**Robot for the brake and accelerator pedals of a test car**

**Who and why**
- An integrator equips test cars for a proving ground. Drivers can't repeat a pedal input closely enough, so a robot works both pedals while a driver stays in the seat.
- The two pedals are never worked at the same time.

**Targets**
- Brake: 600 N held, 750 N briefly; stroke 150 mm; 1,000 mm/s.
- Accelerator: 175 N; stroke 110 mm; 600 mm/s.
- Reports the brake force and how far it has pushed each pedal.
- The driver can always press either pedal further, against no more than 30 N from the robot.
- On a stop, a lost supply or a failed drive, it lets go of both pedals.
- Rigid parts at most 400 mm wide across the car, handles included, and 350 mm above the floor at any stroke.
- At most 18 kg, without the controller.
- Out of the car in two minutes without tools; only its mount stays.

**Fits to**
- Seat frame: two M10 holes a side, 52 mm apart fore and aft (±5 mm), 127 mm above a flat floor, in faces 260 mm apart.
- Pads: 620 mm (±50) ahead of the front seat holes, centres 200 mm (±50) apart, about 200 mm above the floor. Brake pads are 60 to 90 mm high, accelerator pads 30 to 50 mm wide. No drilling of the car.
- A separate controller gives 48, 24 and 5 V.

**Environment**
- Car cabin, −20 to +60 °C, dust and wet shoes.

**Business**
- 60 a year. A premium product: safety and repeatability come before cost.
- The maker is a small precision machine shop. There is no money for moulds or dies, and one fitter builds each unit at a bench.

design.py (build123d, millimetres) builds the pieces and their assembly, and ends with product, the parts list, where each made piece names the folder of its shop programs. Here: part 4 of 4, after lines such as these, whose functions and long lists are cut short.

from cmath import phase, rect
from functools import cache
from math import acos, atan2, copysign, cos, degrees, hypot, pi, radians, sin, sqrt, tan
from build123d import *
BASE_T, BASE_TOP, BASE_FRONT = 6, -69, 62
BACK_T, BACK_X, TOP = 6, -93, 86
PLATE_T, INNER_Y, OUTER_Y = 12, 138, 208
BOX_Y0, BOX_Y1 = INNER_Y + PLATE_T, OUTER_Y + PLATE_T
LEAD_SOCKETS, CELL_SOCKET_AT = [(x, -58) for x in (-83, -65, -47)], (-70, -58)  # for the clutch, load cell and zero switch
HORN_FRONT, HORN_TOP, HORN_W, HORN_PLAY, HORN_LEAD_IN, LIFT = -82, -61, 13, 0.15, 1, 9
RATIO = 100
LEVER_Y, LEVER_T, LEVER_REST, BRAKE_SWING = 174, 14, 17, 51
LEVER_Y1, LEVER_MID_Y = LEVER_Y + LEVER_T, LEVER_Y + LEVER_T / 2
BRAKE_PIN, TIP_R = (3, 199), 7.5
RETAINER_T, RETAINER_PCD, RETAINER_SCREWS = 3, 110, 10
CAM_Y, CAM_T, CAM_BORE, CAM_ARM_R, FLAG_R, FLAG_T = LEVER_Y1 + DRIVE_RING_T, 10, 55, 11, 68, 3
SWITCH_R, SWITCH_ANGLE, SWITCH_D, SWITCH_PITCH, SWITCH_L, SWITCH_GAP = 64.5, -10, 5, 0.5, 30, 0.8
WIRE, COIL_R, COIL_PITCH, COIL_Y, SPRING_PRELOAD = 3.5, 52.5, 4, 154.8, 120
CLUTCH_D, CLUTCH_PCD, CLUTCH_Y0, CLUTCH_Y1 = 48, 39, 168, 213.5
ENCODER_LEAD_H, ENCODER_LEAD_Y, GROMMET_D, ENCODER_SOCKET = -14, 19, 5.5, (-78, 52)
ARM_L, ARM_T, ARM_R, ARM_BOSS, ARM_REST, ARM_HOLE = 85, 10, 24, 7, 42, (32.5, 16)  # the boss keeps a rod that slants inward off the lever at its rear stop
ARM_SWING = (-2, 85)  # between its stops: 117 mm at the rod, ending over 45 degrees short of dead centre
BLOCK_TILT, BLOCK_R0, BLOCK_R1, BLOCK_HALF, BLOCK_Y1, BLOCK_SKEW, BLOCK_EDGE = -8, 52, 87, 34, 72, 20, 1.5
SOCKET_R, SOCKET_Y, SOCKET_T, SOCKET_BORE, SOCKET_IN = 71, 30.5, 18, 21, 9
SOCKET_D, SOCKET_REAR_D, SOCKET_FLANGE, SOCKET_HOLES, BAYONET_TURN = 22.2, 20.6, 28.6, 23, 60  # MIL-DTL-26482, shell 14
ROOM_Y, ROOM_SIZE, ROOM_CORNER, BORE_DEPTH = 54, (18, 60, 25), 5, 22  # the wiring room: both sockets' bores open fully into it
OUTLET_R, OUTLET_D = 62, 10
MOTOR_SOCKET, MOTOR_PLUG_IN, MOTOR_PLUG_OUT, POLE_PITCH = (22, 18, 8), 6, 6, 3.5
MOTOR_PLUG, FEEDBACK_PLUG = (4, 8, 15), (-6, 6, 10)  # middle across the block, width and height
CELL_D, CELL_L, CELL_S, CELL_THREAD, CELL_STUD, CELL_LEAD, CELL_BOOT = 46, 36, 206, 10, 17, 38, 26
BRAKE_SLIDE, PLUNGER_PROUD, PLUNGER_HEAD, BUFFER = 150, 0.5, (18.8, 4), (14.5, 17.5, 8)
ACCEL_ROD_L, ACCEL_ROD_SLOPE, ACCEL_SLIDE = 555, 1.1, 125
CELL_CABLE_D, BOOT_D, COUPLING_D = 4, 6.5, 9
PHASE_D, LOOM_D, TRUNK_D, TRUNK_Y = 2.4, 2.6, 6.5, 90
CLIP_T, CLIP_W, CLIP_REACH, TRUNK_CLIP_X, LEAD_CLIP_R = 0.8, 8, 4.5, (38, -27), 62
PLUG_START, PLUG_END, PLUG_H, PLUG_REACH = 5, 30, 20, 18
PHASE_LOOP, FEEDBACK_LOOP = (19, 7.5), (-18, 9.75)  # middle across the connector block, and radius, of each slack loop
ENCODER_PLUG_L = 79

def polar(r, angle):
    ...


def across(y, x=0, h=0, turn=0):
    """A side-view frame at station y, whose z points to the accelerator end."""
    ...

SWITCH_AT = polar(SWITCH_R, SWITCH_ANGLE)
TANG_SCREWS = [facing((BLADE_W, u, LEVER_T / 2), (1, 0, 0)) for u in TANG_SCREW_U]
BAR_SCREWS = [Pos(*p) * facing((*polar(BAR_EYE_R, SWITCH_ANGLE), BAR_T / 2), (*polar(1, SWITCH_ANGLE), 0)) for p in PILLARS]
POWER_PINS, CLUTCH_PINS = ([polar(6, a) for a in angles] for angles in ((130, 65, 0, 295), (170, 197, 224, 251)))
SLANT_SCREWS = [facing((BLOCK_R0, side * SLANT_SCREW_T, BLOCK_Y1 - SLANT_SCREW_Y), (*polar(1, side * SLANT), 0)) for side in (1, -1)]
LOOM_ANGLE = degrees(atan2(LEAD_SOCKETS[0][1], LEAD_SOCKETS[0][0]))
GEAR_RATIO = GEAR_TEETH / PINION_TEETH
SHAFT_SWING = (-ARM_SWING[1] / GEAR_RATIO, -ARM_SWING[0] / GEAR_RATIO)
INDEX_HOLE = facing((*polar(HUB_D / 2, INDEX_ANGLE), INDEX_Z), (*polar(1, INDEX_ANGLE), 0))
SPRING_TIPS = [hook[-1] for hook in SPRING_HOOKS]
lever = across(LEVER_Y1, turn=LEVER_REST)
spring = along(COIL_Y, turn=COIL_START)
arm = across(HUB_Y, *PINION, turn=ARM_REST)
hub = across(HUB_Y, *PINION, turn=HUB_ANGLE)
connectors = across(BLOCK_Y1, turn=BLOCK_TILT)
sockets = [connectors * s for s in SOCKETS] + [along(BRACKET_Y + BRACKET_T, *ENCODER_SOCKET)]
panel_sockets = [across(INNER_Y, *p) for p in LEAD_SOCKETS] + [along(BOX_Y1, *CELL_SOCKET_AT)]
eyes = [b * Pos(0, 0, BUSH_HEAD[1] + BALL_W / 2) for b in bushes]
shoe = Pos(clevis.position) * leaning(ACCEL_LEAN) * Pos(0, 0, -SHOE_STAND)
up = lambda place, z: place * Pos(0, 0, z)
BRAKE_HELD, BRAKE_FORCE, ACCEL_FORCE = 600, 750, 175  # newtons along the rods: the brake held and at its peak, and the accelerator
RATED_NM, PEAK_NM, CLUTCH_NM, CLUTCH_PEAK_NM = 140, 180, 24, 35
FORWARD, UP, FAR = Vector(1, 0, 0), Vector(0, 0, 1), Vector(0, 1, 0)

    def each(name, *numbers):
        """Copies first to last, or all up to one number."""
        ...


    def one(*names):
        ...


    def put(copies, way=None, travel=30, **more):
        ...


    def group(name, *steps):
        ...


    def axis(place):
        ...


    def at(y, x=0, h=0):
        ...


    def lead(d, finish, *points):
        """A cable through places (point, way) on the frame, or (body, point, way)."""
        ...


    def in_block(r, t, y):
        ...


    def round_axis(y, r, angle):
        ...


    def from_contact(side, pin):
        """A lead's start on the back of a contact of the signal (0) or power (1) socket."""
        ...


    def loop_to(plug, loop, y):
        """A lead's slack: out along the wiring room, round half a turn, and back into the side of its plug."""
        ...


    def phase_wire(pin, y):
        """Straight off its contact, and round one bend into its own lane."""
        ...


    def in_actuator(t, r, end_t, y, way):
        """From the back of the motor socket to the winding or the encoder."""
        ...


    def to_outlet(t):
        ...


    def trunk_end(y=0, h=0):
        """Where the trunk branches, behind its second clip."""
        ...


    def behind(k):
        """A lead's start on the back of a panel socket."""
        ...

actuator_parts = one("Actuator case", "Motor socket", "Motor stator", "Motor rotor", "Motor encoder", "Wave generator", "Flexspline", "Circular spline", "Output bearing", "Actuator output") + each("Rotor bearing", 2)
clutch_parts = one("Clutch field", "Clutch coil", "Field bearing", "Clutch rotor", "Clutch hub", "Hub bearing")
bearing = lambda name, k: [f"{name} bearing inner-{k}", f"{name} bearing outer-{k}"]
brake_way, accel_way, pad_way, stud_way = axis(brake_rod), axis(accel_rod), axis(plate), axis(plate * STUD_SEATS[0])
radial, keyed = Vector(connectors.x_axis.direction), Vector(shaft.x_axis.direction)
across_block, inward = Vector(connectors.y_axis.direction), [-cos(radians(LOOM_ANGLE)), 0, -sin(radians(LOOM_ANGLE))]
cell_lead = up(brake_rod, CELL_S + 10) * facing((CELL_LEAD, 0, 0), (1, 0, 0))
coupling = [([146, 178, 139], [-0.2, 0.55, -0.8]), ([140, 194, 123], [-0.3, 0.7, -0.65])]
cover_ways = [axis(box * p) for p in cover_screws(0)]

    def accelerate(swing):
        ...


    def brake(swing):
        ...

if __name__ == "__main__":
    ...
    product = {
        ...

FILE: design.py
        "stops": [{"joint": "brake", "at": 0, "between": one("Brake lever", "Stop sleeve")},
                  *[{"joint": "clutch shaft", "at": end, "between": one("Stop pin", "Gear housing")} for end in SHAFT_SWING],
                  {"joint": "brake slide", "at": 0, "between": one("Plunger", "Sleeve head")},
                  {"joint": "brake slide", "at": BRAKE_SLIDE, "between": one("Plunger buffer", "Front sleeve")},
                  {"joint": "accelerator slide", "at": 0, "between": one("Collet body", "Accelerator tube")},
                  {"joint": "accelerator slide", "at": ACCEL_SLIDE, "between": one("Slide stop", "Accelerator tube")}],
        "couples": [{"follows": "motor", "drive": "actuator", "ratio": -RATIO, "between": one("Wave generator", "Flexspline"), "unit": True},
                    {"follows": "accelerator", "drive": "clutch shaft", "ratio": -GEAR_RATIO, "between": one("Pinion", "Gear")}],
        "followers": [{"joint": "brake", "between": one("Brake lever", "Roller"), "toward": -1}],
        "springs": [{"copy": "Return spring-1", "from": ["frame", (spring * Pos(SPRING_TIPS[0])).position], "to": ["brake lever", (spring * Pos(SPRING_TIPS[1])).position]}],
        # Rails, each fused in the controller, whose own battery carries them on if the car's supply is lost:
        #   48 V 22 A, 28 A peak, servo drive: power socket, three phase wires and an earth of 2.5 mm2, motor plug, motor stator
        #   24 V 0.5 A, clutch driver: power socket, trunk, first lead plug, red loom, clutch coil
        #   5 V 15 mA, bridge amplifier: signal socket, trunk, second lead plug, grey loom, cell socket, load cell
        #   24 V 10 mA, digital input: signal socket, trunk, third lead plug, black loom, zero switch
        #   5 V 0.2 A, encoder inputs: signal socket, feedback plug, motor encoder; and by trunk, encoder plug and socket to the read head
        # The stop button opens the clutch at once, has the servo drive draw the roller clear of the brake lever, and then cuts the 48 V (stop category 1).
        # The same stop runs when the car's supply is lost. If the drive itself trips, the pedal back-drives the reducer and up to 240 N stays on it until the rod pin is pulled.
        # Each loom has all its cores, out and back, in one sheath. Sockets, plugs and trunk are wired on the bench, as one harness with the connector block.
        # The leads to the motor and feedback plugs are 75 mm long and more: the plugs are pushed home with the block held off, and the slack folds into its room.
        "cables": [
            *[lead(PHASE_D, colour, *phase_wire(pin, ROOM_Y + (k - 1.5) * POLE_PITCH))
              for k, (pin, colour) in enumerate(zip(POWER_PINS, ("brown plastic", "black plastic", "grey plastic", "green plastic")))],
            *[lead(PHASE_D, "copper", *in_actuator(MOTOR_PLUG[0] + 3 * k - 4, 34, 3 * k - 3, 56.5, FAR)) for k in range(3)],
            lead(LOOM_D, "grey plastic", from_contact(0, polar(7, 0)), (in_block(74.5, 10, 52), FAR / 3 - across_block), *loop_to(FEEDBACK_PLUG, FEEDBACK_LOOP, ROOM_Y)),
            lead(LOOM_D, "grey plastic", *in_actuator(FEEDBACK_PLUG[0], 25, FEEDBACK_PLUG[0], 38, -radial - FAR)),
            lead(LOOM_D, "grey plastic", from_contact(0, polar(7, 210)), (in_block(61, 8, 52), FAR - across_block + radial / 8), to_outlet(LOOM_D / 2)),
            lead(LOOM_D, "red plastic", from_contact(1, CLUTCH_PINS[1]), (in_block(60.5, -18, 45), FAR + across_block / 3), (in_block(61, -11, 52), FAR / 3 + across_block), to_outlet(-LOOM_D / 2)),
            lead(TRUNK_D, "black rubber", to_outlet(0), (in_block(OUTLET_R, 0, BLOCK_Y1 + 1.5), FAR), (at(TRUNK_Y + 8, 66, -38), -UP),
                 (at(TRUNK_Y, TRUNK_CLIP_X[0] + CLIP_W / 2, BASE_TOP + CLIP_T + TRUNK_D / 2), -FORWARD), trunk_end()),
            *[lead(LOOM_D, "grey plastic", trunk_end(a * LOOM_D / 2, b * LOOM_D / 2), (up(p, PLUG_END).position, FAR)) for p, (a, b) in zip(panel_sockets, ((-1, -1), (1, -1), (1, 1)))],
            lead(LOOM_D, "grey plastic", trunk_end(-LOOM_D / 2, LOOM_D / 2), (at(TRUNK_Y, -58, -40), 2 * UP - FORWARD), (at(104, -66, -8), 3 * UP + FAR - FORWARD / 2),
                 (at(130, ENCODER_SOCKET[0], 39), UP), (up(sockets[2], ENCODER_PLUG_L).position, -FAR)),
            lead(LOOM_D, "red plastic", behind(0), (at(193, *LEAD_SOCKETS[0]), FAR), *[(at(OUTER_Y - CLIP_T - LOOM_D / 2, *polar(r, LOOM_ANGLE)), inward) for r in (88, CLUTCH_D / 2)]),
            lead(LOOM_D, "grey plastic", behind(1), (at(180, -71, -61), FAR), (behind(3)[0], FAR)),
            lead(LOOM_D, "black plastic", behind(2), round_axis(160, 66, -118), round_axis(155, 64, -65),
                 round_axis(BOX_Y0 + 1.7, SWITCH_R, SWITCH_ANGLE - 9), (at(CAM_Y - SWITCH_GAP - SWITCH_L, *SWITCH_AT), FAR)),
            lead(LOOM_D, "grey plastic", (up(sockets[2], -SOCKET_IN).position, -FAR), (at(18, -79, 40), -UP), (at(ENCODER_LEAD_Y, -80, -2), -UP),
                 (at(ENCODER_LEAD_Y, -69, ENCODER_LEAD_H), FORWARD), (at(ENCODER_LEAD_Y, -50, ENCODER_LEAD_H), FORWARD)),
            lead(BOOT_D, "#5a5c60 rubber", *[("brake rod", up(cell_lead, s).position, axis(cell_lead)) for s in (0, CELL_BOOT)]),
            lead(CELL_CABLE_D, "#5a5c60 rubber", ("brake rod", up(cell_lead, CELL_BOOT).position, axis(cell_lead)), ("brake rod", *coupling[0])),
            lead(COUPLING_D, "#77806a plastic", *[("brake rod", *p) for p in coupling]),
            # The bight on the floor pays out over the whole brake stroke
            lead(CELL_CABLE_D, "#5a5c60 rubber", ("brake rod", *coupling[1]), ([112, 238, 86], [-0.6, 0.6, -0.8]), ([70, 262, 30], [-0.3, 0.7, -0.7]), ([55, 325, 2], FAR),
                 ([15, 365, 2], -FORWARD), ([-22, 325, 2], -FAR), ([-24, 268, 16], [-0.1, -1, 0.35]), (at(BOX_Y1 + PLUG_H, CELL_SOCKET_AT[0] + PLUG_REACH, CELL_SOCKET_AT[1]), -FORWARD)),
        ],
        # With the clutch open the shaft is free between its two stops, and its own encoder keeps the accelerator lever's place.
        "drives": [{"joint": "actuator", "by": one("Motor stator", "Motor rotor"), "rated": RATED_NM, "peak": PEAK_NM, "speed": 390},
                   {"joint": "clutch shaft", "by": one("Clutch field", "Clutch hub"), "rated": CLUTCH_NM, "peak": CLUTCH_PEAK_NM, "speed": 390}],
        "tools": [{"on": "Rod pin-1", "at": eyes[0].position, "payload_kg": 61}, {"on": "Rod pin-2", "at": eyes[1].position, "payload_kg": 18}],
        "order": [
            put("Base plate-1"), put(each("Loom clip", 2), UP), put(each("Clip screw", 2), UP),
            group("drive", put("Inner plate-1"), put(actuator_parts, -FAR), put(each("Actuator screw", 12), FAR), put("Support ring-1", FAR), put(each("Support screw", 4), FAR),
                  put("Spring liner-1", FAR), put("Drive member-1", FAR), put(each("Drive screw", 12), FAR, 50), put("Return spring-1", FAR, 45), put("Spring peg-1", FAR),
                  put(each("Panel socket", 3), FAR), put(each("Socket nut", 3), -FAR), put(each("Pillar", 2), FAR), put(each("Pillar screw", 2), -FAR),
                  group("switch bar", put("Sensor bar-1"), put("Zero switch-1", FAR), put("Switch nut-1", FAR)),
                  put("@switch bar", FAR, 60), *[put(c, axis(across(0) * BAR_SCREWS[0]), 10) for c in each("Bar screw", 2)],
                  group("lever", put("Brake lever-1"), put(bearing("Lever", 1), FAR), put("Retainer-1", FAR), put(each("Retainer screw", RETAINER_SCREWS), FAR), put("Spring peg-2", -FAR),
                        put("Tang-1", axis(lever * TANG_SCREWS[0])), put(each("Tang screw", 2), axis(lever * TANG_SCREWS[0]))),
                  # The lever goes on behind the slack spring. Turned forward, its peg runs into the hook and winds the spring, and the stop then goes in behind it.
                  put("@lever", FAR, 60, turn={"at": at(LEVER_MID_Y), "axis": FAR, "angle": -SPRING_PRELOAD - 10}),
                  group("stop", put("Pillar-3"), put("Stop sleeve-1", FAR, 50)), put("@stop", FAR, 60), put("Pillar screw-3", -FAR)),
            put("@drive", UP), put(each("Base screw", 3, 4), -UP),
            group("bracket", put("End bracket-1"), put("Encoder socket-1", FAR), put(each("Socket screw", 9, 12), FAR),
                  put("Encoder plug-1", FAR, turn={"at": sockets[2].position, "axis": FAR, "angle": BAYONET_TURN})),
            put("@bracket", -FAR, 110), put(each("Base screw", 2), -UP),
            group("connectors", put("Connector block-1"), put(one("Signal socket", "Power socket"), axis(sockets[0])), put(each("Socket screw", 8), axis(sockets[0])), put("Loom grommet-1", FAR, 15)),
            put(one("Motor plug", "Feedback plug"), radial, 15), put("@connectors", radial, 45), put(each("Block screw", 2), radial, 45),
            *[put(c, axis(connectors * p), 32) for c, p in zip(each("Slant screw", 2), SLANT_SCREWS)], put(each("Lead plug", 3), -FAR, 10),
            group("back", put("Back plate-1"), put("Lug-1", FORWARD), put(each("Lug screw", 2), FORWARD)), put("@back", -FORWARD, 40), put(each("Back screw", 6), -FORWARD),
            group("gearbox", put("Gear housing-1"), put(each("Housing dowel", 2), FAR), put("Lip seal-1", -FAR), put(bearing("Pinion", 1), FAR),
                  group("lever shaft", put("Lever shaft-1"), put("Hub dowel-1", -FAR)), put("@lever shaft", -FAR, 45),
                  put("Pinion key-1", path=[keyed * 5, FAR * 25]), put("Pinion-1", FAR), put(bearing("Pinion", 2), FAR), put("End washer-1", FAR), put("End screw-1", FAR),
                  group("gear", put("Gear-1"), put("Stop pin-1", -FAR), put("Encoder wheel-1", FAR), put(bearing("Gear", 1), -FAR), put(bearing("Gear", 2), FAR)), put("@gear", FAR, 40),
                  group("back half", put("Housing back-1"), put("Read head-1", -FAR), put(each("Head screw", 2), -FAR), put("Grommet-1", -FORWARD, 15)),
                  put("@back half", FAR), put(each("Housing screw", 5), FAR)),
            put("@gearbox", -FAR, 50), put("Gearbox screw-1", path=[FAR * 28, -UP * 26, FORWARD * 160]), put("Gearbox screw-2", path=[FAR * 35, UP * 80]),
            group("shaft", put("Central shaft-1"), put("Shaft flange-1", FAR), put("Cross pin-1", keyed), put(clutch_parts, FAR), put(each("Flange screw", 6), -FAR, 20), put("Shaft key-1", keyed, 8)),
            put("@shaft", FAR, 220), put("Round cover-1", -FAR), put(each("Round cover screw", 3), -FAR),
            group("cam", put("Cam-1"), put("Roller-1", -FAR), put("Roller screw-1", -FAR)),
            put("@cam", FAR, 60), put(each("Cam screw", 12), FAR), put("Sensor bar-2", FAR), put(each("Bar screw", 3, 4), axis(across(0) * BAR_SCREWS[0]), 10),
            group("outer plate", put("Outer plate-1"), put("Lead clip-1", -FAR), put("Clip screw-3", -FAR), put("Cell socket-1", -FAR), put("Socket nut-4", FAR)),
            put("@outer plate", FAR, 45), put(each("Pillar screw", 4, 6), FAR), put(each("Base screw", 5, 6), -UP), put(each("Back screw", 7, 9), -FORWARD),
            put("Disc shim-1", FAR), put("Anchor disc-1", FAR), put(each("Field screw", 6), FAR), put(each("Disc screw", 6), FAR), put("Lid-1", FAR), put(each("Lid screw", 3), FAR),
            put("Lug-2", FORWARD), put(each("Lug screw", 3, 4), FORWARD), put("Cell plug-1", FAR),
            group("cover", put("Cover-1"), put("Nose-1", cover_ways[-1]), put(each("Nose screw", 4), -cover_ways[-1], 15)),
            put("@cover", lever.y_axis.direction, 160, turn={"at": at(LEVER_MID_Y, BACK_X, TOP), "axis": -FAR, "angle": 35}),
            *[put([f"Cover screw-{k + 1}", f"Cover screw-{k + 8}"], way, 15) for k, way in enumerate(cover_ways)],
            group("tip", put("Lever tip-1"), put("Pin bush-1", -FAR)), put("@tip", lever.y_axis.direction), put(each("Tip bolt", 2), FAR), put(each("Tip washer", 2), -FAR), put(each("Tip nut", 2), -FAR),
            group("hub", put("Lever hub-1"), put("Index pin-1", axis(hub * INDEX_HOLE), 15)), put("@hub", -FAR), put(each("Hub screw", 3), -FAR),
            group("arm", put("Accelerator lever-1"), put("Pin bush-2", -FAR)), put("@arm", -FAR), put("Pinch screw-1", arm.y_axis.direction, 15),
            group("seat frame", put("Floor rail-1"), put("Seat bracket-1", -FAR), put(each("Seat screw", 2, 4), -FAR), put("Top rail-1", FAR), put("Seat screw-1", -FAR),
                  put("Far seat bracket-1", FAR), put(each("Seat screw", 5, 8), FAR)),
            put("@seat frame", path=[-UP * LIFT, -FORWARD * 70]), put(one("Seat pin", "Seat pin catch"), -FAR, 40), put(["Seat pin-2", "Seat pin catch-2"], FAR, 40),
            group("brake rod", put("Load cell-1"), put("Cell nut-1", -brake_way), put("Cell nut-2", brake_way), put("Sleeve plug-1", -brake_way),
                  put("Rear sleeve-1", -brake_way), put("Rear stud-1", -brake_way, 70), put("Stud nut-1", -brake_way, 110), put("Brake eye nut-1", -brake_way), put(one("Rod end", "Rod end ball"), -brake_way),
                  group("brake slide", put("Front sleeve-1"), put("Plunger bush-1", -brake_way),
                        group("plunger", put("Plunger-1"), put("Plunger buffer-1", -brake_way, 190)), put("@plunger", brake_way, 200)), put("@brake slide", brake_way),
                  put("Sleeve head-1", brake_way), put("Front stud-1", brake_way, 70), put("Stud nut-2", brake_way, 120), put("Joint nut-1", brake_way),
                  put(one("Joint socket", "Joint stud"), brake_way), put("Pedal plate-1", -stud_way)),
            put("@brake rod", -FAR, 15), put(one("Rod pin", "Rod pin catch"), -FAR, 40),
            put("Brake pedal-1", -pad_way), put(each("Clamp bar", 2), -pad_way, 70), put(each("Plate washer", 4), pad_way), put(each("Plate screw", 4), pad_way, 65),
            group("accelerator rod", put("Accelerator tube-1"), put("Slide bush-1", accel_way, 40), put("Slide bush-2", accel_way),
                  group("accelerator slide", put("Slide tube-1"), put("Slide stop-1", -accel_way)), put("@accelerator slide", -accel_way, 200), put("Tube end-1", -accel_way),
                  put("Accelerator eye nut-1", -accel_way), put(["Rod end-2", "Rod end ball-2"], -accel_way), put("Collet body-1", accel_way, 90), put("Inner rod-1", accel_way, 120),
                  put("Collet-1", accel_way, 310), put("Collet nut-1", accel_way, 340), put("Joint nut-2", accel_way), put("Clevis-1", accel_way)),
            put("@accelerator rod", -FAR, 15), put(["Rod pin-2", "Rod pin catch-2"], -FAR, 40),
            group("shoe", put("Accelerator shoe-1"), put(one("Swivel ring", "Swivel ball"), -FAR, 15), put("Accelerator pedal-1", -axis(shoe)), put("Shoe bar-1", -axis(shoe)), put(each("Shoe screw", 2), axis(shoe))),
            put("@shoe", accel_way), put(one("Clevis pin", "Clevis clip"), FAR), put(each("Pin ring", 4), in_place="threaded"),
        ],
        "show": [{"move": move, "seconds": seconds} for move, seconds in (
            (accelerate(ARM_SWING[1]), 1.6), (accelerate(0), 1), (brake(BRAKE_SWING / 2), 0.9), (brake(BRAKE_SWING), 0.9), (brake(0), 1.6))],
        "spec": {
            "grams": 14000,
            "volts": 48,
            # The brake's held force stands against the actuator's rated torque, and its brief peak against the peak torque.
            "work": [*[{"drive": "actuator", "by": "motor", "out": "brake", "travel": BRAKE_SWING, "newtons": force * hypot(*BRAKE_PIN), "rated": 1000 * torque}
                       for force, torque in ((BRAKE_HELD, RATED_NM), (BRAKE_FORCE, PEAK_NM))],
                     {"drive": "clutch shaft", "by": "motor", "out": "accelerator", "travel": ARM_SWING[1] - ARM_SWING[0], "newtons": ACCEL_FORCE * ARM_L, "rated": 1000 * CLUTCH_NM}],
            "loads": [{"on": "Rod pin-1", "newtons": BRAKE_FORCE, "way": -brake_way, "at": eyes[0].position},
                      {"on": "Rod pin-2", "newtons": ACCEL_FORCE, "way": -accel_way, "at": eyes[1].position}],
        },
    }
